Subject: Frame kit for a 218 mm racing quadcopter

We make parts for first-person-view racing drones and sell them through hobby dealers. We want a bare quadcopter frame, 218 mm from motor to motor across the diagonal, for 127 mm propellers. Plan on 3,000 kits a year.

The buyer adds everything else, and it has to fit:
- four motors with 28 mm bodies and M3 threads on a 16 by 19 mm cross, each pulling up to 10 N
- 36 mm square boards with M3 holes on a 30.5 mm square, stacked up to 25 mm high
- a camera 28 mm wide with two M2 threads in each side, one 9 mm behind the other, set by hand to at least 30 degrees up
- an SMA antenna socket (1/4-36 thread)
- a 190 g battery on a 16 mm strap, on top or underneath as the pilot likes, in turns of 8 g

Without propellers the frame should weigh under 125 g and fit a case space of 210 by 210 by 65 mm. The propellers must clear the frame and each other.

These machines crash every weekend, in wet grass and on concrete. They often end up on their backs, so 100 N pressed on the top must not bend the frame. The motor ends hit gates first and need protection from scuffs. Pilots break arms, and want to change one at the trackside while the other three stay put. Our dealers want as few different spares as possible.

Buyers solder at home. A stray wire or joint that touches whatever the boards rest on must not short, and the frame should not screen the antenna.

We run mills, lathes, routers, saws, a laser cutter, a press brake and printers. Outside, we have the usual moulders, foundries, anodisers, spring and wire benders, and stockists of metals, plastics and laminates.

---

**What the loads are**

Four motors at 10 N give 40 N. The fitted-out machine weighs about half a kilogram, or 5 N, so the 8 g turns are real. In such a turn the battery pulls with 0.19 × 9.81 × 8 = 15 N. Each arm sees 10 N upward at its motor at full throttle. The cage sees 100 N when the machine lands on its back.

**Four arms that don't meet**

A one-piece base is the simplest layout: one plate, no joints. But one broken arm then scraps the whole base, and every part comes off to change it. I use four separate arms, clamped between a deck above and a clamp plate below.

Arms that point at the centre would collide there, just where a strap for a hanging battery has to cross. So I aim them off centre and end them short of it. The front motors lie at 44 degrees from the middle, but their arms run at 38; the rear ones lie at 45 and run at 43. The roots then leave a passage about 23 mm long between the plates, and the strap uses it.

Each arm has three M3 screws in a triangle, so it can't swing. One is the arm's own, with a lock nut. One is a board stud. The third goes on up into the cage's foot. Left and right arms are the same piece turned over, so a dealer stocks two sorts of arm instead of four.

**The sheet**

Carbon-epoxy is the stiff choice, but it conducts and it screens the antenna. Aluminium conducts too, and is heavier. Glass-epoxy insulates, but at 1.9 against 1.35 g/cm³ it adds some 10 g to the 26 g of plates and cheeks, which breaks the 125 g limit at equal thickness. I take phenolic laminate for these, and pay for it in stiffness: about 7 GPa and 135 MPa. The arms can't pay that price.

The arm is 4 mm thick, with a shank 14.5 mm wide. The plates grip it 67 mm from the motor at the front and 72 mm at the rear. Taking the longer: 10 N × 72 mm over 14.5 × 4²/6 = 38.7 mm³ gives 19 MPa. Phenolic would stand that, but its tip would rise by 10 × 72³ / (3 × 7,000 × 77) = 2.3 mm. It would break at about 135 × 38.7 / 72 = 73 N at the motor, less than a firm push by hand. With some 36 g at its end it would ring near 55 Hz, low enough to upset the flight controller. So the four arms, and only they, are carbon-epoxy: about 56 GPa and 540 MPa, eight times as stiff and four times as strong, for some 7 g more. The tip rises 0.3 mm, and the phenolic deck lies between the boards and the arms.

The deck, clamp plate and top plate are 2 mm thick; the cheeks and the antenna plate are 1.5 mm. All are routed. At 3,000 kits a year a router needs no tooling beyond a fixture, and asks only for inside corners that a small cutter can reach. The arm's pad also gets three side grooves from a slotting cutter.

**A cage that holds the camera**

Four straight posts would carry a top plate, but camera and antenna would then need brackets of their own. Instead I use two aluminium rails, each a double arch 99 mm long and 39.7 mm high. A left and a right rail would be one spare more, so the rail is the same front and back, and serves on the other side when turned round. Thin cheeks lie in recesses in the rails' outer faces; each recess takes either sort. The front pair holds the camera, the rear pair a sloping antenna plate. The rails stand 21 mm apart on four standoffs. The cheeks' inner faces are 28.2 mm apart, for the 28 mm camera.

With 100 N on top, each rail takes 50 N between feet 77 mm apart. The worst section is at a top screw, where the bore leaves 2.5 mm of the rail's 5 mm: with the load there, 780 N mm over 2.5 × 6²/6 = 15 mm³ is 52 MPa. A crash can hit several times harder. Die-casting alloys yield at around 150 MPa; 7075-T6 yields at about 500. I mill the rails from 7075, which also suits the small feet, where an M3 thread in 5 mm of thickness leaves 1 mm of wall on each side. Anodising protects them in wet grass.

The standoffs are 5 mm 6061 bar, turned and tapped M3 at both ends. The knurl lets fingers hold them against the screw.

In each cheek the camera turns on one M2 screw and is locked by a second in an arc slot, which allows 12 degrees down to 38 up. The pivot hole is 2.2 mm; one of 3 mm would need a washer under the screw's head. The antenna plate has a tab at each end, pressed into slots in the rear cheeks, and shoulders that the side screws pinch. It can't rattle and needs no fasteners.

**Motor ends**

Each motor pad wears a soft TPU shoe. Screwed under the motor, a soft layer would creep and let the motor loosen. So the motor screws' heads pass through the shoe's floor and bear on the arm itself, and the shoe's walls stop 0.1 mm below the arm's top face. Three barbs snap into the pad's grooves. At 12,000 a year a mould is worth having. Windows under the barbs let the mould form their square undersides without slides.

**Leads, assembly and service**

Motor leads run inward along the arms. The battery lead can pass the deck's 15 by 21 mm window, and two small slots at the tail take a cable tie.

The board studs go up through the clamp plate first and act as pilots. The arms, with their shoes on, drop over them, then the deck. The stud nuts go on loosely; the arm screws set the angles, and then everything is tightened. The cage is built separately: left rail with its cheeks, standoffs, antenna plate, right rail with its cheeks, top plate. The buyer fits boards and camera, lowers the cage onto the deck and drives four foot screws from below. Screws and nuts without a nylon insert take medium threadlocker.

To change an arm, the pilot undoes its arm screw and foot screw, frees that corner of the boards, and backs the stud out from below with a thin spanner on its nut. The arm slides out sideways.

**Check against the brief**

- Motor diagonal 218 mm: met.
- Thrust of 10 N a motor: met for strength, at 19 MPa against 540; the arms' stiffness is to be tested.
- Mass under 125 g: not shown. It is 122 g as reckoned with the screws as plain rods, but sheets 5% too thick would use up the 3 g left. The sheets' tolerance has to be settled, and a kit weighed with the thicker shoes, caps and washers asked for below.
- Case space 210 × 210 × 65 mm: met, at 188 × 183 mm over the shoes and 57 mm over the top screws.
- Propellers: met between each other, with 26 mm. Past the frame, to be tested: in plan they clear the heads of the front side screws by 2.2 mm at rest. Full thrust tilts the arm's end by 10 × 67² / (2 × 56,000 × 77) = 0.005 rad, which moves a propeller 20 mm above it about 0.1 mm inward, and play in the screw holes can take up more.
- Motor, board and antenna patterns: met, with slots from 16 to 19 mm, holes on 30.5 mm and a 6.5 mm hole for the 6.35 mm thread. The board stack has about 30 mm at its lowest place, under the rear cheeks, against 25. The studs end 5.6 mm above their nuts, so a tall stack needs the buyer's own spacers on them.
- Camera 30 degrees up: missed with a full board stack, and otherwise to be tested with each camera. The slot allows 38, but the lock screw's thread lies 9 mm behind the pivot, so the body reaches about 10 mm back. If it is 28 mm high and square-cornered, it touches the deck from about 11 degrees up; only a lower body, or one cut away at the back, gets to 30. There the back of a body more than about 15 mm high also swings in over the boards, so the stack must stay under about 17 mm. A 14 mm lens that reaches the nose standoff clears it only from about 24 degrees up, so low settings are lost with such a camera. The pivot must sit higher and further forward, and the front arches with it (the rear ones follow, as the rail is the same at both ends), until a body 28 mm high reaches 30 degrees clear of the deck and a 25 mm stack. How far has to be worked out together with the propellers' 2.2 mm, which this eats into.
- Battery on top or below, 15 N: met. On the top plate's strip between the slots, 14.6 mm wide, 15 × 18.8 / 4 = 71 N mm over 9.7 mm³ is 7 MPa against 135; both strap slots are at least 18.8 mm long for the 16 mm strap.
- 100 N on the top: met by calculation in the rails, at 104 MPa against 500 even if one top screw takes it all, and in the top plate's strip, at 48 against 135; the whole frame is to be drop-tested.
- One arm at a time, few spares: met, with two sorts of arm and one rail that serves on both sides.
- Scuffs: met for the arms' ends; the shoes stop below the motors, which stay bare. The shoe's sides lie 13.9 mm from the motor's axis, inside the body's 14 mm, so its walls must grow outward until a gate meets them first. On flat ground, though, the frame stands on the tips of the four arm screws, which will mark and wear; each needs a soft cap, which isn't in the model yet.
- No shorts under the boards: met by the deck, but not by the four steel nuts on it, which carry the boards and touch the carbon through their studs. An insulating washer wider than the nut must be added on each. Rails, screws and arms still conduct, so joints in the motor leads need sleeves.
- No screening: to be tested. The phenolic lets radio through, but the carbon arms don't, and an aluminium rail stands on each side of the antenna's socket.
- Wet grass: to be tested; cut phenolic edges take up water, and steel screws rust sooner where they touch carbon. A sealer for the edges and a plating for the screws have still to be chosen.

The arms and their roots are the weak spot. An arm breaks at about 540 × 38.7 / 72 = 290 N at the motor, but the phenolic plates that grip it may give first; the drop test has to show which. With some 36 g at its end the arm rings √8 times higher than a phenolic one, near 155 Hz, and somewhat lower as the plates yield. I don't release the frame for flight until that is tested. The antenna test has to include the arms.

I haven't put the camera's new place into the model that follows. It holds up the release: if it moves the rails' feet, a rail that came later would leave dealers with arms whose holes no longer fit.

design.py (build123d, millimetres) builds the pieces and their assembly, and ends with product, the parts list, where each made piece names the folder of its shop programs. Its other words: bodies: what moves as one, the first standing still; joins: how the copies of a body hold; order: each copy with the way it comes from, and how far; carries: the load of its use; yearly: how many are made in a year; spec: the ratings, loads, sizes and flows of such a product.

FILE: design.py
"""The kit is sold bare: motors, boards, camera and battery are the buyer's, so it has no drives
and nothing in it moves. The four motor axes and the camera's tilt axis are hole patterns. +y is forward."""
import math

from build123d import *


# Corners of an outline are (x, y) or (x, y, radius); symmetric outlines list the right half.

# ---- Sheets and screws
PHENOLIC, CARBON = "phenolic laminate", "carbon-epoxy laminate"  # only the arms are carbon
ARM_T = 4
PLATE_T = 2
CHEEK_T = 1.5
M3, M3_PITCH, M3_CORE, M3_CLEAR = 3, 0.5, 2.5, 3.2
M25, M25_PITCH, M25_CORE, M25_CLEAR = 2.5, 0.45, 2.05, 2.7
NUT_FLATS, NUT_H, LOCK_NUT_H = 5.5, 2.4, 4
M3_HEAD = 5.7
SIDE_SCREW_L, ARM_SCREW_L, FOOT_SCREW_L, STUD_L, TOP_SCREW_L = 10, 14, 12, 16, 6  # lengths

# ---- Levels: the frame stands on the tips of its four arm screws, which pass their lock nuts by four pitches
CLAMP_Z = ARM_SCREW_L - 2 * PLATE_T - ARM_T
ARM_Z = CLAMP_Z + PLATE_T
DECK_Z = ARM_Z + ARM_T
CAGE_Z = DECK_Z + PLATE_T

# ---- Motor axes and arm screws, right side
MOTOR_DIAGONAL = 218
FRONT_ANGLE, REAR_ANGLE = 44, -45  # of each motor from the middle of the stack
FRONT_SWEEP, REAR_SWEEP = 38, -43  # of each arm's shank
STACK = 30.5  # standard pattern of 36 mm flight controllers, M3
RAIL_GAP, RAIL_T = 21, 5
RAIL_X = (RAIL_GAP + RAIL_T) / 2
FRONT_BOLT, REAR_BOLT = (24.2, 28), (23.7, -24)
FRONT_STUD, REAR_STUD = (STACK / 2, STACK / 2), (STACK / 2, -STACK / 2)
FRONT_FOOT, REAR_FOOT = (RAIL_X, 44), (RAIL_X, -32.6)
FRONT_HOLES = [FRONT_BOLT, FRONT_STUD, FRONT_FOOT]
REAR_HOLES = [REAR_BOLT, REAR_STUD, REAR_FOOT]

# ---- Arm: origin on the motor axis, x outward along the shank
SHANK_W = 14.5
PAD_W, PAD_END, PAD_CHAMFER, PAD_R = 24, 12.4, 5.7, 2
PAD_START = -6.3
SHOULDER = (-7.3, 13.2, 0.3)  # the bumper's ends stop here
NECK = (-15.3, SHANK_W / 2, 11)
CUTTER_ROOM = 1.25  # least inside radius of the thick plates
SHAFT_HOLE = 6.5
MOTOR_CROSS = (16, 19)  # standard base of 22xx and 23xx motors, 4 x M3
PAD_FLATS = [Location((0, -PAD_W / 2), -90), Location((PAD_END, 0), 0), Location((0, PAD_W / 2), 90)]  # x points out of the pad
CATCH_W, CATCH_DEPTH, CATCH_RUN, CATCH_R = 1.5, 0.9, 5, 3  # a groove half way up each flat takes a barb of the bumper
FRONT_FLARE, FRONT_KINK, REAR_FLARE, REAR_HEEL = 63.5, 72.4, 69, 91.5  # from the motor, on the shank's edges
FLARE_R = 8.5
FORK_TIP, FORK_ROOT = (8.6, 47.5, 2), (6.3, 29.7, 4)
REAR_LOBE = (11.6, -42.4, 3.8)
FRONT_ROOT = [(15, FORK_TIP[1], 3), FORK_TIP, (5.6, 24, 6), (14.6, 8.8, 3.2)]  # inner edge
REAR_ROOT = [(4.3, -25, 4), REAR_LOBE]  # inner edge

# ---- Deck and clamp plate
WAIST = 17.5
PLATE_SIDE = [(29.3, -23, 5), (WAIST, -11.4, 3), (WAIST, 13, 3), (28.8, 29.5, 5), (16, FORK_TIP[1], 3), FORK_TIP, FORK_ROOT]
DECK_TAIL = [(4.3, -36.2, 2.5), (8, -41.8, 2.5), (12.8, -41.8, 3)]
CLAMP_TAIL = [(3.8, -24, 3), (12, -42.6, 3.4)]
WINDOW = (15, 21, 2)  # width, length, corner
TIE_SLOT, TIE_SLOT_AT = (2, 3.4, 0.85), (6.4, -33.6)
BATTERY_SLOT, BATTERY_SLOT_X = (5, 20, 2), 11.8

# ---- Cage side: x forward, y up from the deck
CAGE_MID = (FRONT_FOOT[1] + REAR_FOOT[1]) / 2  # a rail is the same in front of it and behind
ARCH_SPAN, ARCH_Y, ARCH_R, BAND = 57.2, 18.7, 21, 6
FRONT_ARCH, REAR_ARCH = (CAGE_MID + ARCH_SPAN / 2, ARCH_Y), (CAGE_MID - ARCH_SPAN / 2, ARCH_Y)
RAIL_H = ARCH_Y + ARCH_R
FOOT_L, HEEL_H = 6.2, 5.8
NOSE_END, TAIL_END, KNEE_R = -22, 202, 14  # where the arches run into the legs
RIM, SEAT_PLAY, EDGE_BREAK, RECESS_BREAK = 0.9, 0.2, 0.4, 0.2
SEAT_DEPTH = CHEEK_T - 0.1  # the thinnest sheet still comes level with the rim
UPPER_SPAN, UPPER_Y = 47.2, 35.6
FRONT_POSTS = [(CAGE_MID + UPPER_SPAN / 2, UPPER_Y), (50.3, 14)]
REAR_POSTS = [(2 * CAGE_MID - x, y) for x, y in FRONT_POSTS]
BOSS_R, BOSS_BLEND = 3.3, 2.6  # round the standoff screws, behind the cheeks
FRONT_LEG, REAR_LEG = (43, 8.8, 3), (2 * CAGE_MID - 43, 8.8, 3)  # inner edges, over the ends of the foot holes
GROOVE_L, GROOVE_W, GROOVE_DEPTH = 28.8, 3.2, 3
GROOVE_AT = (CAGE_MID, RAIL_H - BAND / 2)
TOP_SCREW_SPAN = 33
TOP_SCREWS = [CAGE_MID - TOP_SCREW_SPAN / 2, CAGE_MID + TOP_SCREW_SPAN / 2]
FEET = [REAR_FOOT[1], FRONT_FOOT[1]]
FOOT_THREAD, FOOT_MOUTH = 4.8, 3.2  # full thread and countersink; the screw goes 4 in, 4.65 at most
FOOT_TAPPED = FOOT_THREAD + 3 * M3_PITCH  # with the tap's lead
FOOT_DRILL, DRILL_ANGLE = FOOT_TAPPED + 1.5 * M3_PITCH, 140  # the hole opens into the seat behind the cheek, and drains there when anodising
STANDOFF_D, STANDOFF_THREAD, STANDOFF_CHAMFER = 5, 7, 0.2  # thread depth
KNURL_TEETH, KNURL_HELIX, KNURL_DEPTH = 12, 30, 0.15

# ---- Cheeks, 28.2 apart for a full-size FPV camera of 28
CHEEK_X = RAIL_GAP / 2 + RAIL_T - SEAT_DEPTH
CHEEK_R = ARCH_R - RIM - SEAT_PLAY
CHEEK_LEAN = 3  # the top edges fall toward the middle
PIVOT, PIVOT_D = (30.4, 15.7), 2.2
TILT_R, TILT_W, TILT_FROM, TILT_RANGE = 9, 2.2, 168, 50  # M2 lock screw of the camera
LOBE_R, LOBE_FROM, LOBE_TO, LOBE_BLENDS = 11.6, 224, 152, (4, 5)
CAMERA_CHIN = [(49.5, 6.5, 2), (40.6, 4.8, 1.5), (37.7, 7.2, 3)]
CAMERA_BACK = [(25.3, 25.3, 8), (24.6, 33, 3), (23.6, 34.3, 0.8), (25, 38.1, 2)]
EYE_R, EYE_FROM, EYE_TO, EYE_BLENDS = 16.8, 78, -6, (1.5, 1.5)
EYE_SILL = [(45, 19.9, 10), (34.6, 20.8, 5)]
REAR_CHEEK_EDGE = [(-38.1, 6.5, 2), (-29.9, 5, 0.8), (-31.3, 18.5, 10), (-21.5, 27.8, 30), (-12.7, 34.1, 1), (-14.2, 38.1, 2)]
FRONT_SEAT = [(49.7, 6.3, 2), (37, 3.8), (22.8, 32.6), (24.7, 38.3, 2)]
REAR_SEAT = [(2 * CAGE_MID - x, *rest) for x, *rest in FRONT_SEAT]

# ---- Antenna plate
ANTENNA_AT, ANTENNA_SLOPE = (-30.3, 25.3), 37
ANTENNA_W, ANTENNA_BULGE, ANTENNA_BULGE_R = 14.4, 1, 12
SMA_HOLE = 6.5  # SMA bulkhead socket, 1/4-36
TAB_W, TAB_LEAD, RELIEF_W, RELIEF_L = 9, 0.5, 1.3, 2.5
TAB_PLAY, TAB_GRIP = 0.1, 0.04  # the slot takes the thickest sheet, and is tight along its length
SHOULDER_NIP = 0.05  # the side screws draw each cheek this far onto a shoulder

# ---- Top plate
TOP_HALF, TOP_WAIST = 15.4, 14.3
TOP_EDGE = [(7.3, -24.4, 2), (9.7, -26.5, 2), (TOP_HALF, -26.5, 3.3), (TOP_HALF, -9, 10), (TOP_WAIST, -4, 10),
            (TOP_WAIST, 14.5, 10), (TOP_HALF, 19.5, 10), (TOP_HALF, 25.8, 4), (10.3, 32.8, 3)]
STRAP_SLOT, STRAP_SLOT_AT = (3.2, 18.8, 1.25), (8.9, 4.1)
VENT = [(5.2, 23.4, 0.9), (8.8, 23.4, 0.9), (6, 30.3, 0.9), (3.7, 30.3, 0.9)]

# ---- Bumper: placed like the arm, z = 0 at its sole
BUMPER_WALL, BUMPER_H, BUMPER_EDGE = 1.9, 6.5, 0.7
BUMPER_FLOOR = 2.6  # level of the pad's underside
BUMPER_SKIRT = 0.8  # below the floor
DRAFT = 1
BUMPER_GRIP = 0.2  # each wall is drawn this far into the pad
BUMPER_END, BUMPER_LIP, LIP_ANGLE = -6.8, -5.9, 130  # the walls end just short of the arm's shoulders
BUMPER_LEAD = 0.6  # chamfer inside the walls' top edge
BARB, BARB_L, BARB_LAND, BARB_PLAY = 0.6, 6.4, 0.3, 0.1  # square below, ramped above
BARB_LOW, BARB_TOP = (BUMPER_FLOOR + ARM_T / 2 + way * (CATCH_W / 2 - BARB_PLAY) for way in (-1, 1))
BARB_WINDOW, SHUT_OFF = 1, 4  # width and taper of the window in the floor through which the mould forms a barb's square face
BUMPER_HOLE = 7.2
BUMPER_SLOT_W = M3_HEAD + 0.3  # the heads of the motor screws (ISO 7380 M3) pass through the floor and bear on the arm itself


def polar(centre, radius, angle):
    return centre[0] + radius * math.cos(math.radians(angle)), centre[1] + radius * math.sin(math.radians(angle))


def point(d):
    """Length of a drill's point."""
    return d / 2 / math.tan(math.radians(DRILL_ANGLE / 2))


def flipped(corners):
    """The same corners on the left side."""
    return [(-x, *rest) for x, *rest in reversed(corners)]


def across(corners):
    """The same corners on the other side of an arm."""
    return [(x, -y, *rest) for x, y, *rest in reversed(corners)]


def spots(corners):
    return [c[:2] for c in corners]


def outline(corners):
    """A closed outline of straight edges and rounded corners."""
    with BuildSketch() as sketch:
        Polygon(*spots(corners), align=None)
        for x, y, radius in (c for c in corners if len(c) == 3):
            fillet(sketch.vertices().sort_by_distance((x, y, 0))[0], radius)
    return sketch.sketch


def arched(*runs):
    """A closed outline of runs: (centre, radius, from angle, to angle, blends at the arc's two ends, corners that follow)."""
    rounds = []
    with BuildSketch() as sketch:
        with BuildLine():
            for (centre, radius, start, end, blends, corners), following in zip(runs, runs[1:] + runs[:1]):
                CenterArc(centre, radius, start, end - start)
                Polyline(polar(centre, radius, end), *spots(corners), polar(*following[:3]))
                rounds += [c for c in corners if len(c) == 3] + [(*polar(centre, radius, a), r) for a, r in zip((start, end), blends) if r]
        make_face()
        for x, y, radius in rounds:
            fillet(sketch.vertices().sort_by_distance((x, y, 0))[0], radius)
    return sketch.sketch


def arm_place(angle, sweep):
    """Where a right arm lies in the plan."""
    return Location(polar((0, 0), MOTOR_DIAGONAL / 2, angle), sweep)


FRONT_ARM, REAR_ARM = arm_place(FRONT_ANGLE, FRONT_SWEEP), arm_place(REAR_ANGLE, REAR_SWEEP)


def on_arm(place, corners):
    """Corners of the plan in an arm's own coordinates."""
    points = [(place.inverse() * Pos(*c[:2])).position for c in corners]
    return [(p.X, p.Y, *c[2:]) for p, c in zip(points, corners)]


def pad_corners(grow=0.0, radius=PAD_R):
    """The two corners on one side of the motor pad's end."""
    side, end, chamfer_leg = PAD_W / 2 + grow, PAD_END + grow, PAD_CHAMFER + grow * (2 - math.sqrt(2))
    return [(end - chamfer_leg, side, radius), (end, side - chamfer_leg, radius)]


def motor_slots(width):
    with BuildSketch() as slots:
        with PolarLocations(sum(MOTOR_CROSS) / 4, 4, start_angle=45):
            SlotCenterToCenter((MOTOR_CROSS[1] - MOTOR_CROSS[0]) / 2, width)
    return slots.sketch


def arm(root, holes):
    side = [NECK, SHOULDER, (PAD_START, PAD_W / 2, CUTTER_ROOM), *pad_corners()]
    blank, slots = outline(side + across(side) + root), motor_slots(M3_CLEAR)
    with BuildPart() as piece:
        extrude(blank, ARM_T, dir=(0, 0, 1))
        extrude(slots, ARM_T, mode=Mode.SUBTRACT)
        with BuildSketch(Plane.XY.offset(ARM_T / 2)):
            with Locations(*PAD_FLATS), Locations((CATCH_R - CATCH_DEPTH, 0)):
                SlotCenterToCenter(CATCH_RUN, 2 * CATCH_R, rotation=90)
        extrude(amount=CATCH_W / 2, both=True, mode=Mode.SUBTRACT)
        Hole(SHAFT_HOLE / 2)
        with Locations(*holes):
            Hole(M3_CLEAR / 2)
    return piece.part


def make_front_arm():
    """Turned over, it serves on the left."""
    root = [(-FRONT_KINK, -SHANK_W / 2, 3), *on_arm(FRONT_ARM, FRONT_ROOT[::-1]), (-FRONT_FLARE, SHANK_W / 2, FLARE_R)]
    return arm(root, on_arm(FRONT_ARM, FRONT_HOLES))


def make_rear_arm():
    """Turned over, it serves on the left."""
    root = [(-REAR_FLARE, -SHANK_W / 2, FLARE_R), *on_arm(REAR_ARM, REAR_ROOT[::-1]), (-REAR_HEEL, SHANK_W / 2, 4)]
    return arm(root, on_arm(REAR_ARM, REAR_HOLES))


BASE_HOLES = FRONT_HOLES + REAR_HOLES + flipped(FRONT_HOLES + REAR_HOLES)


def make_deck():
    """Lies on the arm roots, and carries the boards and the cage."""
    blank = outline(DECK_TAIL + PLATE_SIDE + flipped(DECK_TAIL + PLATE_SIDE))
    with BuildPart() as deck:
        extrude(blank, PLATE_T, dir=(0, 0, 1))
        with BuildSketch():
            RectangleRounded(*WINDOW)
            with Locations(TIE_SLOT_AT, *flipped([TIE_SLOT_AT])):
                RectangleRounded(*TIE_SLOT)
        extrude(amount=PLATE_T, mode=Mode.SUBTRACT)
        with Locations(*BASE_HOLES):
            Hole(M3_CLEAR / 2)
    return deck.part


def make_clamp_plate():
    """Lies under the arm roots; its slots take the strap of a battery that hangs below."""
    blank = outline(CLAMP_TAIL + PLATE_SIDE + flipped(CLAMP_TAIL + PLATE_SIDE))
    with BuildPart() as plate:
        extrude(blank, PLATE_T, dir=(0, 0, 1))
        with BuildSketch():
            with GridLocations(2 * BATTERY_SLOT_X, 0, 2, 1):
                RectangleRounded(*BATTERY_SLOT)
        extrude(amount=PLATE_T, mode=Mode.SUBTRACT)
        with Locations(*BASE_HOLES):
            Hole(M3_CLEAR / 2)
    return plate.part


def make_top_plate():
    blank, vents = outline(TOP_EDGE + flipped(TOP_EDGE)), [outline(VENT), outline(flipped(VENT))]
    with BuildPart() as plate:
        extrude(blank, PLATE_T, dir=(0, 0, 1))
        for vent in vents:
            extrude(vent, PLATE_T, both=True, mode=Mode.SUBTRACT)
        with BuildSketch():
            with Locations(STRAP_SLOT_AT, *flipped([STRAP_SLOT_AT])):
                RectangleRounded(*STRAP_SLOT)
        extrude(amount=PLATE_T, mode=Mode.SUBTRACT)
        with Locations((0, CAGE_MID)), GridLocations(2 * RAIL_X, TOP_SCREW_SPAN, 2, 2):
            Hole(M25_CLEAR / 2)
    return plate.part


def make_camera_cheek():
    """The camera swings on the pivot hole and is locked in the arc slot."""
    blank = arched((FRONT_ARCH, CHEEK_R, 90 + CHEEK_LEAN, NOSE_END, (0, KNEE_R), CAMERA_CHIN),
                   (PIVOT, LOBE_R, LOBE_FROM, LOBE_TO, LOBE_BLENDS, CAMERA_BACK))
    eye = arched((FRONT_ARCH, EYE_R, EYE_FROM, EYE_TO, EYE_BLENDS, EYE_SILL))
    with BuildPart() as cheek:
        extrude(blank, CHEEK_T, dir=(0, 0, 1))
        extrude(eye, CHEEK_T, both=True, mode=Mode.SUBTRACT)
        with BuildSketch():
            with BuildLine(mode=Mode.PRIVATE):
                swing = CenterArc(PIVOT, TILT_R, TILT_FROM, TILT_RANGE)
            SlotArc(swing, TILT_W)
        extrude(amount=CHEEK_T, mode=Mode.SUBTRACT)
        with Locations(PIVOT):
            Hole(PIVOT_D / 2)
        with Locations(*FRONT_POSTS):
            Hole(M3_CLEAR / 2)
    return cheek.part


def make_rear_cheek():
    """A tab of the antenna plate is pressed into its slanted slot."""
    blank = arched((REAR_ARCH, CHEEK_R, 90 - CHEEK_LEAN, TAIL_END, (0, KNEE_R), REAR_CHEEK_EDGE))
    slot_l = TAB_W - TAB_GRIP
    with BuildPart() as cheek:
        extrude(blank, CHEEK_T, dir=(0, 0, 1))
        with BuildSketch():
            with Locations(Location(ANTENNA_AT, ANTENNA_SLOPE)):
                Rectangle(slot_l - RELIEF_W, CHEEK_T + TAB_PLAY)
                with GridLocations(slot_l - RELIEF_W, 0, 2, 1):
                    SlotOverall(RELIEF_L, RELIEF_W, rotation=90)
        extrude(amount=CHEEK_T, mode=Mode.SUBTRACT)
        with Locations(*REAR_POSTS):
            Hole(M3_CLEAR / 2)
    return cheek.part


def make_antenna_plate():
    shoulder, tip = CHEEK_X + SHOULDER_NIP, CHEEK_X + CHEEK_T
    bulge_centre = ANTENNA_W / 2 + ANTENNA_BULGE - ANTENNA_BULGE_R
    with BuildPart() as plate:
        with BuildSketch() as blank:
            with Locations((0, bulge_centre)):
                Circle(ANTENNA_BULGE_R)
            with Locations((0, -bulge_centre)):
                Circle(ANTENNA_BULGE_R, mode=Mode.INTERSECT)
            RectangleRounded(2 * shoulder, ANTENNA_W, 0.5)
            fillet(blank.vertices().filter_by_position(Axis.X, -shoulder / 2, shoulder / 2), 5)
            RectangleRounded(2 * tip, TAB_W, TAB_LEAD)
            with GridLocations(2 * shoulder - RELIEF_W / 2, TAB_W + RELIEF_W, 2, 2):
                SlotCenterToCenter(RELIEF_W / 2, RELIEF_W, mode=Mode.SUBTRACT)  # lets the shoulders seat
        extrude(amount=CHEEK_T)
        Hole(SMA_HOLE / 2)
    return plate.part


def rail_outline():
    """Side of a rail: two arches on one bar, each ending in a foot."""
    front_toe, front_heel = FRONT_FOOT[1] + FOOT_L / 2, FRONT_FOOT[1] - FOOT_L / 2
    rear_toe, rear_heel = REAR_FOOT[1] - FOOT_L / 2, REAR_FOOT[1] + FOOT_L / 2
    band = arched((FRONT_ARCH, ARCH_R, 90, NOSE_END, (0, KNEE_R), [(front_toe, 0), (front_heel, 0), (front_heel, HEEL_H), FRONT_LEG]),
                  (FRONT_ARCH, ARCH_R - BAND, NOSE_END, 90, (), []),
                  (REAR_ARCH, ARCH_R - BAND, 90, TAIL_END, (), [REAR_LEG, (rear_heel, HEEL_H), (rear_heel, 0), (rear_toe, 0)]),
                  (REAR_ARCH, ARCH_R, TAIL_END, 90, (KNEE_R, 0), []))
    with BuildSketch() as side:
        add(band)
        with Locations(*FRONT_POSTS, *REAR_POSTS):
            Circle(BOSS_R)
        necks = [v for v in side.vertices(Select.LAST) if band.wire().distance_to(v) < 0.01]
        fillet(necks, BOSS_BLEND)
    return side.sketch


def cheek_seats():
    """The recesses in which the cheeks lie; both are open toward the inside of the arch."""
    return [arched((FRONT_ARCH, ARCH_R - RIM, 90 + CHEEK_LEAN, NOSE_END, (0, KNEE_R), FRONT_SEAT)),
            arched((REAR_ARCH, ARCH_R - RIM, 90 - CHEEK_LEAN, TAIL_END, (0, KNEE_R), REAR_SEAT))]


def rail_groove():
    with BuildSketch() as groove:
        with Locations(GROOVE_AT):
            SlotOverall(GROOVE_L, GROOVE_W)
    return groove.sketch


def flared(shape, z, size):
    """What a 45 degree chamfer takes off round the mouth of a recess that opens upward at z."""
    mouth = Face(shape.wire().offset_2d(size))
    return Solid.extrude_taper(Pos(Z=z) * (mouth if mouth.normal_at().Z < 0 else -mouth), (0, 0, -size), 45)


def make_rail():
    """Inner face on z = 0. Turned round, it serves on the left."""
    side, recesses = rail_outline(), [*((seat, SEAT_DEPTH) for seat in cheek_seats()), (rail_groove(), GROOVE_DEPTH)]
    with BuildPart() as rail:
        extrude(side, RAIL_T, dir=(0, 0, 1))
        chamfer(rail.faces().filter_by(Plane.XY).edges(), EDGE_BREAK)
        for recess, depth in recesses:
            extrude(Pos(Z=RAIL_T) * recess, depth, dir=(0, 0, -1), mode=Mode.SUBTRACT)
            add(flared(recess, RAIL_T, RECESS_BREAK), mode=Mode.SUBTRACT)
        with Locations(*FRONT_POSTS, *REAR_POSTS):
            Hole(M3_CLEAR / 2)
        with Locations(*[Plane((x, RAIL_H, RAIL_T / 2), z_dir=(0, 1, 0)) for x in TOP_SCREWS]):
            Hole(M25 / 2, BAND)  # tapped right through the bar
        for x in FEET:
            with BuildSketch(Plane((x, 0, RAIL_T / 2))):  # M3 for the foot screw
                Polygon((0, 0), (FOOT_MOUTH / 2, 0), (M3 / 2, (FOOT_MOUTH - M3) / 2), (M3 / 2, FOOT_TAPPED), (M3_CORE / 2, FOOT_TAPPED),
                        (M3_CORE / 2, FOOT_DRILL), (0, FOOT_DRILL + point(M3_CORE)), align=None)
            revolve(axis=Axis((x, 0, RAIL_T / 2), (0, 1, 0)), mode=Mode.SUBTRACT)
    return rail.part


def make_standoff():
    """Diamond knurled from end to end."""
    radius = STANDOFF_D / 2
    twist = math.degrees(RAIL_GAP * math.tan(math.radians(KNURL_HELIX)) / radius)
    vee = outline([(radius - KNURL_DEPTH, 0), (radius + KNURL_DEPTH, -2 * KNURL_DEPTH), (radius + KNURL_DEPTH, 2 * KNURL_DEPTH)]).face()
    with BuildPart() as post:
        Cylinder(radius, RAIL_GAP, rotation=(0, 0, 90 / KNURL_TEETH), align=(Align.CENTER, Align.CENTER, Align.MIN))
        chamfer(post.edges().filter_by(GeomType.CIRCLE), STANDOFF_CHAMFER)
        for hand in (1, -1):
            with PolarLocations(0, KNURL_TEETH):
                add(Solid.extrude_linear_with_rotation(vee, (0, 0, 0), (0, 0, RAIL_GAP), hand * twist), mode=Mode.SUBTRACT)
        Hole(M3_CORE / 2)
        with Locations(Plane.XY.offset(RAIL_GAP), -Plane.XY):
            Hole(M3 / 2, STANDOFF_THREAD)
    return post.part


def barb_windows():
    """The room under the barbs, down to the sole: flush with the wall, tapered on the other three sides."""
    with BuildPart() as window:
        Box(BARB_WINDOW, BARB_L, BARB_LOW, align=(Align.MAX, Align.CENTER, Align.MIN))
        draft(window.faces().filter_by(Axis.Z, reverse=True).sort_by(Axis.X)[:-1], Plane.XY.offset(BARB_LOW), SHUT_OFF)
    return [flat * Pos(-BUMPER_GRIP, 0) * window.part for flat in PAD_FLATS]


def make_bumper():
    """A soft shoe: the pad is pressed in from above until three barbs snap into its grooves. No screw clamps it."""
    side = [(BUMPER_END, PAD_W / 2 + BUMPER_WALL, 1.2), *pad_corners(BUMPER_WALL, PAD_R + BUMPER_WALL)]
    lips = (BUMPER_LIP, PAD_W / 2 - BUMPER_GRIP, CUTTER_ROOM)
    mouth = [(-PAD_W, PAD_W), polar(lips, PAD_W / 2, LIP_ANGLE), lips, *pad_corners(-BUMPER_GRIP)]
    plan, pocket, slots = Pos(Z=BUMPER_SKIRT) * outline(across(side)[::-1] + side[::-1]), outline(mouth + across(mouth)), motor_slots(BUMPER_SLOT_W)
    wall, tip, windows = -BUMPER_GRIP, -BUMPER_GRIP - BARB, barb_windows()
    with BuildPart() as bumper:
        extrude(plan, BUMPER_H - BUMPER_SKIRT, dir=(0, 0, 1), taper=DRAFT)
        extrude(plan, BUMPER_SKIRT, dir=(0, 0, -1))
        fillet(bumper.edges().group_by(Axis.Z)[0] + bumper.edges().group_by(Axis.Z)[-1], BUMPER_EDGE)
        extrude(Pos(Z=BUMPER_FLOOR) * pocket, BUMPER_H, dir=(0, 0, 1), mode=Mode.SUBTRACT)
        extrude(pocket, BUMPER_SKIRT, dir=(0, 0, 1), mode=Mode.SUBTRACT)
        add(flared(pocket, BUMPER_H, BUMPER_LEAD), mode=Mode.SUBTRACT)
        with BuildSketch(*[Plane(flat * Plane.XZ.location) for flat in PAD_FLATS]):
            Polygon((wall, BARB_LOW), (wall, BARB_TOP), (tip, BARB_LOW + BARB_LAND), (tip, BARB_LOW), align=None)
        extrude(amount=BARB_L / 2, both=True)
        add(windows, mode=Mode.SUBTRACT)
        extrude(slots, BUMPER_FLOOR, mode=Mode.SUBTRACT)
        Hole(BUMPER_HOLE / 2)
    return bumper.part


def button_screw(d, length, head_d, head_h, key):
    """ISO 7380."""
    with BuildPart() as screw:
        with BuildSketch(Plane.XZ):
            with BuildLine():
                Polyline((0.25 * head_d, head_h), (0, head_h), (0, -length), (0.38 * d, -length), (d / 2, 0.12 * d - length), (d / 2, 0), (head_d / 2, 0), (head_d / 2, 0.25))
                RadiusArc((head_d / 2, 0.25), (0.25 * head_d, head_h), -0.6 * head_d)
            make_face()
        revolve(axis=Axis.Z)
        with BuildSketch(Plane.XY.offset(head_h)):
            RegularPolygon(key / 2, 6, major_radius=False)
        extrude(amount=-0.65 * head_h, mode=Mode.SUBTRACT)
    return screw.part


def m3_screw(length):
    return button_screw(M3, length, M3_HEAD, 1.65, 2)


def make_side_screw():
    return m3_screw(SIDE_SCREW_L)


def make_arm_screw():
    return m3_screw(ARM_SCREW_L)


def make_foot_screw():
    return m3_screw(FOOT_SCREW_L)


def make_board_screw():
    return m3_screw(STUD_L)


def make_top_screw():
    return button_screw(M25, TOP_SCREW_L, 4.7, 1.4, 1.5)


def nut(collar):
    with BuildPart() as piece:
        with BuildSketch():
            RegularPolygon(NUT_FLATS / 2, 6, major_radius=False)
        extrude(amount=NUT_H)
        with BuildSketch(Plane.XZ):
            Polygon((0, 0), (NUT_FLATS / 2, 0), (NUT_FLATS / 2 + 0.6, 0.35), (NUT_FLATS / 2 + 0.6, NUT_H - 0.35), (NUT_FLATS / 2, NUT_H), (0, NUT_H), align=None)
        revolve(axis=Axis.Z, mode=Mode.INTERSECT)
        if collar:
            with Locations((0, 0, NUT_H)):
                Cylinder(2.6, collar, align=(Align.CENTER, Align.CENTER, Align.MIN))
            fillet(piece.edges().sort_by(Axis.Z)[-1], 0.6)
        Hole(M3 / 2)
    return piece.part


def make_nut():
    """ISO 4032."""
    return nut(0)


def make_lock_nut():
    """ISO 10511, with a nylon insert."""
    return nut(LOCK_NUT_H - NUT_H)


def side_place(x):
    """Stands a flat piece of the cage upright, its underside at x."""
    return Plane.YZ.offset(x).location * Pos(0, CAGE_Z)


def turned_over(place):
    """A right arm's place, on the left."""
    return Pos(Z=DECK_Z) * Rot(Y=180) * place


if __name__ == "__main__":
    front_arm, rear_arm, bumper = make_front_arm(), make_rear_arm(), make_bumper()
    rail, camera_cheek, rear_cheek, standoff = make_rail(), make_camera_cheek(), make_rear_cheek(), make_standoff()
    side_screw, arm_screw, foot_screw, board_screw = make_side_screw(), make_arm_screw(), make_foot_screw(), make_board_screw()
    top_screw, plain_nut, lock_nut = make_top_screw(), make_nut(), make_lock_nut()
    posts = FRONT_POSTS + REAR_POSTS
    bolts, studs, feet = ([(s * x, y) for x, y in pair for s in (1, -1)] for pair in zip(FRONT_HOLES, REAR_HOLES))
    pads = [arm_place(b, a) for angle, sweep in ((FRONT_ANGLE, FRONT_SWEEP), (REAR_ANGLE, REAR_SWEEP)) for b, a in ((angle, sweep), (180 - angle, 180 - sweep))]
    outside = CHEEK_X + CHEEK_T
    assembly = Compound(children=[
        Location((0, 0, CLAMP_Z)) * make_clamp_plate(),  # Clamp plate-1
        Pos(Z=ARM_Z) * FRONT_ARM * front_arm,  # Front arm-1
        turned_over(FRONT_ARM) * front_arm,  # Front arm-2
        Pos(Z=ARM_Z) * REAR_ARM * rear_arm,  # Rear arm-1
        turned_over(REAR_ARM) * rear_arm,  # Rear arm-2
        *[Pos(Z=ARM_Z - BUMPER_FLOOR) * pad * bumper for pad in pads],  # Bumper
        Location((0, 0, DECK_Z)) * make_deck(),  # Deck-1
        *[Location((x, y, CAGE_Z)) * arm_screw for x, y in bolts],  # Arm screw
        *[Location((x, y, CLAMP_Z), (180, 0, 0)) * lock_nut for x, y in bolts],  # Lock nut
        *[Location((x, y, CLAMP_Z), (180, 0, 0)) * board_screw for x, y in studs],  # Board screw
        *[Location((x, y, CAGE_Z), (0, 0, 30)) * plain_nut for x, y in studs],  # Nut
        *[side_place(s * RAIL_GAP / 2) * Pos((1 - s) * CAGE_MID, 0) * Rot(Y=90 - 90 * s) * rail for s in (1, -1)],  # Rail
        *[side_place(x) * camera_cheek for x in (CHEEK_X, -outside)],  # Camera cheek
        *[side_place(x) * rear_cheek for x in (CHEEK_X, -outside)],  # Rear cheek
        *[side_place(-RAIL_GAP / 2) * Pos(*p) * standoff for p in posts],  # Standoff
        *[side_place(s * outside) * Pos(*p) * Rot(Y=90 - 90 * s) * side_screw for s in (1, -1) for p in posts],  # Side screw
        Location((0, ANTENNA_AT[0], CAGE_Z + ANTENNA_AT[1]), (ANTENNA_SLOPE, 0, 0)) * Pos(Z=-CHEEK_T / 2) * make_antenna_plate(),  # Antenna plate-1
        Location((0, 0, CAGE_Z + RAIL_H)) * make_top_plate(),  # Top plate-1
        *[Location((s * RAIL_X, y, CAGE_Z + RAIL_H + PLATE_T)) * top_screw for y in TOP_SCREWS for s in (1, -1)],  # Top screw
        *[Location((x, y, CLAMP_Z), (180, 0, 0)) * foot_screw for x, y in feet],  # Foot screw
    ])


def sheet(folder, material=PHENOLIC):
    return {"folder": folder, "material": material, "finish": "#303134 plastic"}


RAIL_THREADS = [{"male": False, "d": M3, "pitch": M3_PITCH, "from": [x, 0, RAIL_T / 2], "to": [x, FOOT_TAPPED, RAIL_T / 2]} for x in FEET]
RAIL_THREADS += [{"male": False, "d": M25, "pitch": M25_PITCH, "from": [x, RAIL_H, RAIL_T / 2], "to": [x, RAIL_H - BAND, RAIL_T / 2]} for x in TOP_SCREWS]


def black(name):
    """The screws are class 10.9."""
    return {"bought": name, "finish": "blackened steel"}


def copies(name, first, last):
    return [f"{name}-{k}" for k in range(first, last + 1)]


UP, DOWN, RIGHT, LEFT = [0, 0, 1], [0, 0, -1], [1, 0, 0], [-1, 0, 0]
ARMS = copies("Front arm", 1, 2) + copies("Rear arm", 1, 2)
THRUST = 10  # newtons, a 2205 motor at full throttle
MOTORS = [(side * x, y) for x, y, _ in (FRONT_ARM.position, REAR_ARM.position) for side in (1, -1)]

product = {
    "name": "FPV racing quadcopter frame, 218 mm",
    "yearly": 3000,
    "pieces": {
        "Front arm": sheet("front_arm", CARBON),
        "Rear arm": sheet("rear_arm", CARBON),
        "Deck": sheet("deck"),
        "Clamp plate": sheet("clamp_plate"),
        "Top plate": sheet("top_plate"),
        "Camera cheek": sheet("camera_cheek"),
        "Rear cheek": sheet("rear_cheek"),
        "Antenna plate": sheet("antenna_plate"),
        "Rail": {"folder": "rail", "material": "aluminium 7075-T6", "finish": "#d41430 anodised aluminium", "threads": RAIL_THREADS},
        "Standoff": {"folder": "standoff", "material": "aluminium 6061-T6", "finish": "#d8301a anodised aluminium"},
        "Bumper": {"folder": "bumper", "material": "TPU", "finish": "#f03238 plastic"},
        "Side screw": black(f"ISO7380 M3x{SIDE_SCREW_L}"),
        "Arm screw": black(f"ISO7380 M3x{ARM_SCREW_L}"),
        "Foot screw": black(f"ISO7380 M3x{FOOT_SCREW_L}"),
        "Board screw": black(f"ISO7380 M3x{STUD_L}"),
        "Top screw": black(f"ISO7380 M2.5x{TOP_SCREW_L}"),
        "Nut": black("ISO4032 M3"),
        "Lock nut": black("ISO10511 M3"),
    },
    "bodies": {"frame": ["Clamp plate-1"]},
    "joins": [*([f"Bumper-{k}", name, "snap"] for k, name in enumerate(ARMS, 1)),
              *(["Antenna plate-1", cheek, "press"] for cheek in copies("Rear cheek", 1, 2))],
    "order": [
        # The clamp plate lies on the heads of the board screws, which pilot arms and deck; each arm's outer end rests on its bumper
        {"put": ["Clamp plate-1"]},
        {"put": copies("Board screw", 1, 4), "from": DOWN, "travel": 25},
        *(step for k, name in enumerate(ARMS, 1) for step in (
            {"group": f"arm {k}", "steps": [{"put": [name]}, {"put": [f"Bumper-{k}"], "from": DOWN, "travel": 15}]},
            {"put": [f"@arm {k}"], "from": UP, "travel": 20})),
        {"put": ["Deck-1"], "from": UP, "travel": 20},
        # The nuts close the stack loosely, and are tightened once the arm screws have set each arm's angle
        {"put": copies("Nut", 1, 4), "from": UP, "travel": 15},
        {"put": copies("Arm screw", 1, 4), "from": UP, "travel": 20},
        {"put": copies("Lock nut", 1, 4), "from": DOWN, "travel": 10},
        {"group": "cage", "steps": [
            {"put": ["Rail-2"]},
            {"put": ["Camera cheek-2", "Rear cheek-2"], "from": LEFT, "travel": 10},
            {"put": copies("Side screw", 5, 8), "from": LEFT, "travel": 20},
            {"put": copies("Standoff", 1, 4), "from": RIGHT, "travel": 15},
            {"put": ["Antenna plate-1"], "from": RIGHT, "travel": 35},
            {"put": ["Rail-1"], "from": RIGHT, "travel": 15},
            {"put": ["Camera cheek-1", "Rear cheek-1"], "from": RIGHT, "travel": 10},
            {"put": copies("Side screw", 1, 4), "from": RIGHT, "travel": 20},
            {"put": ["Top plate-1"], "from": UP, "travel": 10},
            {"put": copies("Top screw", 1, 4), "from": UP, "travel": 15},
        ]},
        {"put": ["@cage"], "from": UP, "travel": 30},
        {"put": copies("Foot screw", 1, 4), "from": DOWN, "travel": 20},
    ],
    "carries": [{"on": ["Top plate-1"], "newtons": 15}],  # a battery of 190 g strapped on top, in an 8 g turn
    "spec": {
        "size": [186, 185, None],  # over the bumpers
        "grams": 122,
        "mates": [["Deck-1", f"holes {STACK}"]],
        "loads": [{"on": name, "newtons": THRUST, "way": UP, "at": [x, y, DECK_Z]} for name, (x, y) in zip(ARMS, MOTORS)],
    },
}
